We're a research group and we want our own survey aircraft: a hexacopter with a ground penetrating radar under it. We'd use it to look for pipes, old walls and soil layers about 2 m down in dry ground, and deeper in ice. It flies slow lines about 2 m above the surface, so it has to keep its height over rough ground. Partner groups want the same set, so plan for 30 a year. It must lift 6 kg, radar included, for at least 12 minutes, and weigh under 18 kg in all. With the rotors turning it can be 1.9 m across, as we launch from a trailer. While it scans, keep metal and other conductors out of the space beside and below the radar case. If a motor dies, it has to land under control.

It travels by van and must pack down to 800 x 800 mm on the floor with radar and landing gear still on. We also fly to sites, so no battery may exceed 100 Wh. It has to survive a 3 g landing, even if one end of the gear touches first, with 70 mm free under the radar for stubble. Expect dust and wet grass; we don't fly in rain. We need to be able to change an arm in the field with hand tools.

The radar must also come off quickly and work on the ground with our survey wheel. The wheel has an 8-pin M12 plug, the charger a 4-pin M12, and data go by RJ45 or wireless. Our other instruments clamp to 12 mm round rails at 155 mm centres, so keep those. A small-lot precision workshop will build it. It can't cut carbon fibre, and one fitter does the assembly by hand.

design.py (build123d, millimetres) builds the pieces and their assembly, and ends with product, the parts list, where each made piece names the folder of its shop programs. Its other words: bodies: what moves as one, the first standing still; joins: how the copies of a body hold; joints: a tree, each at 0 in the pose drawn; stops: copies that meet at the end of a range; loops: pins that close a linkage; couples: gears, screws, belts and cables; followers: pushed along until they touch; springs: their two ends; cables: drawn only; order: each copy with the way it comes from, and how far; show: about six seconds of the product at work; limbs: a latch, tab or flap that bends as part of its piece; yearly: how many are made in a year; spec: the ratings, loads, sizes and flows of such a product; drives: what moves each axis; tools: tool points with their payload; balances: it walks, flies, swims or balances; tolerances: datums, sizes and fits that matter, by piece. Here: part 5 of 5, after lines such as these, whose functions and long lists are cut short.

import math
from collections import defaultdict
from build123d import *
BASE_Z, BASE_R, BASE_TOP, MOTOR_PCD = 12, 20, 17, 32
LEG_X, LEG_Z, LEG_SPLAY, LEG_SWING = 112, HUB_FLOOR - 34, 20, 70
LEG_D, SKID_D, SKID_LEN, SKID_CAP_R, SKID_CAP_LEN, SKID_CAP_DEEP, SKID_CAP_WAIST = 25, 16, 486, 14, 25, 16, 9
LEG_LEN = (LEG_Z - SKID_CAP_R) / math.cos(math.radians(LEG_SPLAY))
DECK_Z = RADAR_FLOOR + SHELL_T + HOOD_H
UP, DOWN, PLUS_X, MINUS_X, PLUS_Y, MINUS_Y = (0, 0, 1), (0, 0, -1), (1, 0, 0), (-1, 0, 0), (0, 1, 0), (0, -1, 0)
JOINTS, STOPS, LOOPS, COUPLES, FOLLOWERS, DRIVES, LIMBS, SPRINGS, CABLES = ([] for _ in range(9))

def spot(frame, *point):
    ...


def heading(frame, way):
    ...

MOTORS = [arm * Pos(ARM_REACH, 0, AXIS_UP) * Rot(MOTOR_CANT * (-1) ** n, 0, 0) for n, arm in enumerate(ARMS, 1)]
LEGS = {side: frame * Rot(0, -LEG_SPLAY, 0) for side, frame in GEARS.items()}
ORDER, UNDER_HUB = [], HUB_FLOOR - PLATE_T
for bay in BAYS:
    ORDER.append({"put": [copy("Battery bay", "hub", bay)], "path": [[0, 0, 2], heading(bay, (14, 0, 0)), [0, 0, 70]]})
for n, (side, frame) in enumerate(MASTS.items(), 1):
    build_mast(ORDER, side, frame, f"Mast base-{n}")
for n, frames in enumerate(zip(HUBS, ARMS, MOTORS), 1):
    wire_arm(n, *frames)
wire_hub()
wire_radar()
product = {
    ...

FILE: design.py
    # Aircraft rails, all from the power board:
    #   44.4 V, 120 A peak: six 22.2 V packs as three strings of two, through the blade plugs. Each string has a switch on the board, two transistors back to back,
    #     which blocks both ways, fills the bus with 0.35 A and trips at 120 A. Each speed controller takes 20 A peak
    #     by an XT30 plug and two 14 AWG leads through its arm, with a signal lead, and feeds its motor by three phase leads.
    #   12 V, 5 A, fused: flight controller and radio (one loom), and two H-bridges that each feed a retract motor (0.45 A, limited to 1.2 A) by a pair.
    #   3.3 V, 5 mA, by a diode from each string ahead of its switch: the board's own controller, which wakes as soon as one string's packs are switched on by their buttons.
    #     It reads each string's voltage, and each pack's charge, current and temperature by its data contacts, and closes the three switches only when all six answer
    #     and the strings agree within 0.5 V. It stops each retract at its two limit switches (a two-core lead each), and reports all this through the loom.
    #     A closed switch holds its own enable from its string, so a reset of that controller or the loss of its 3.3 V leaves all three closed. Opening one takes
    #     a pin of its own, driven high; the controller does that only on the ground, with the motors stopped, when a pack is switched off or drawn.
    #   18 V, 3 A, fused: logger, which gives 5 V to the altimeter.
    #   5 V, 1 A from the flight controller: three inertial units, two GNSS antennas and the status lamp.
    #   The radio reaches its two aerials by coaxial leads. No joint has an encoder or a brake: the lead screws lock themselves.
    #   There is no wired stop: the motors stop by stick command or failsafe, and each pack has its own switch and protection board.
    # Radar rail: 11.1 V, 1 A from its own pack, through fuse and power button to the control board, which feeds pulser and sampler
    #   by one lead each; the charging, data and survey wheel sockets each have a lead to that board. The charger (12.6 V, 1.5 A) is outside, and its plug fits no other socket.
    "cables": CABLES,
    "order": ORDER,
    "show": [
        {"light": True, "seconds": 0.5},
        {"move": {f"rotor {n}": 720 for n in range(1, 7)}, "seconds": 1.5},
        {"move": {**{f"rotor {n}": 2160 for n in range(1, 7)}, "right leg": LEG_SWING, "left leg": LEG_SWING}, "seconds": 1.5, "steady": True},
        {"move": {f"rotor {n}": 3600 for n in range(1, 7)}, "seconds": 1, "steady": True},
        {"move": {**{f"rotor {n}": 4680 for n in range(1, 7)}, "right leg": 0, "left leg": 0}, "seconds": 1.5},
    ],
    "spec": {
        "grams": 14700,  # aircraft with batteries 9500, radar 5200
        "volts": 44.4,
        "loads": [
            {"on": "Motor base-1", "newtons": 50, "way": heading(MOTORS[0], UP), "at": spot(MOTORS[0], 0, 0, BASE_TOP)},  # full thrust; the arms are alike
            {"on": "Deck-1", "newtons": 120, "way": list(DOWN), "at": [0, 0, DECK_Z]},  # the rated payload at 2 g
            {"on": "Tee-1", "newtons": 216, "way": list(UP), "at": spot(LEGS["right"], 0, 0, -LEG_LEN)},  # one leg's half of a 3 g landing
            {"on": "Skid tube-2", "newtons": 216, "way": list(UP), "at": spot(LEGS["left"], 0, SKID_LEN / 2 - SKID_CAP_DEEP + SKID_CAP_WAIST, -LEG_LEN)},  # the same, nose or tail first
        ],
    },
}
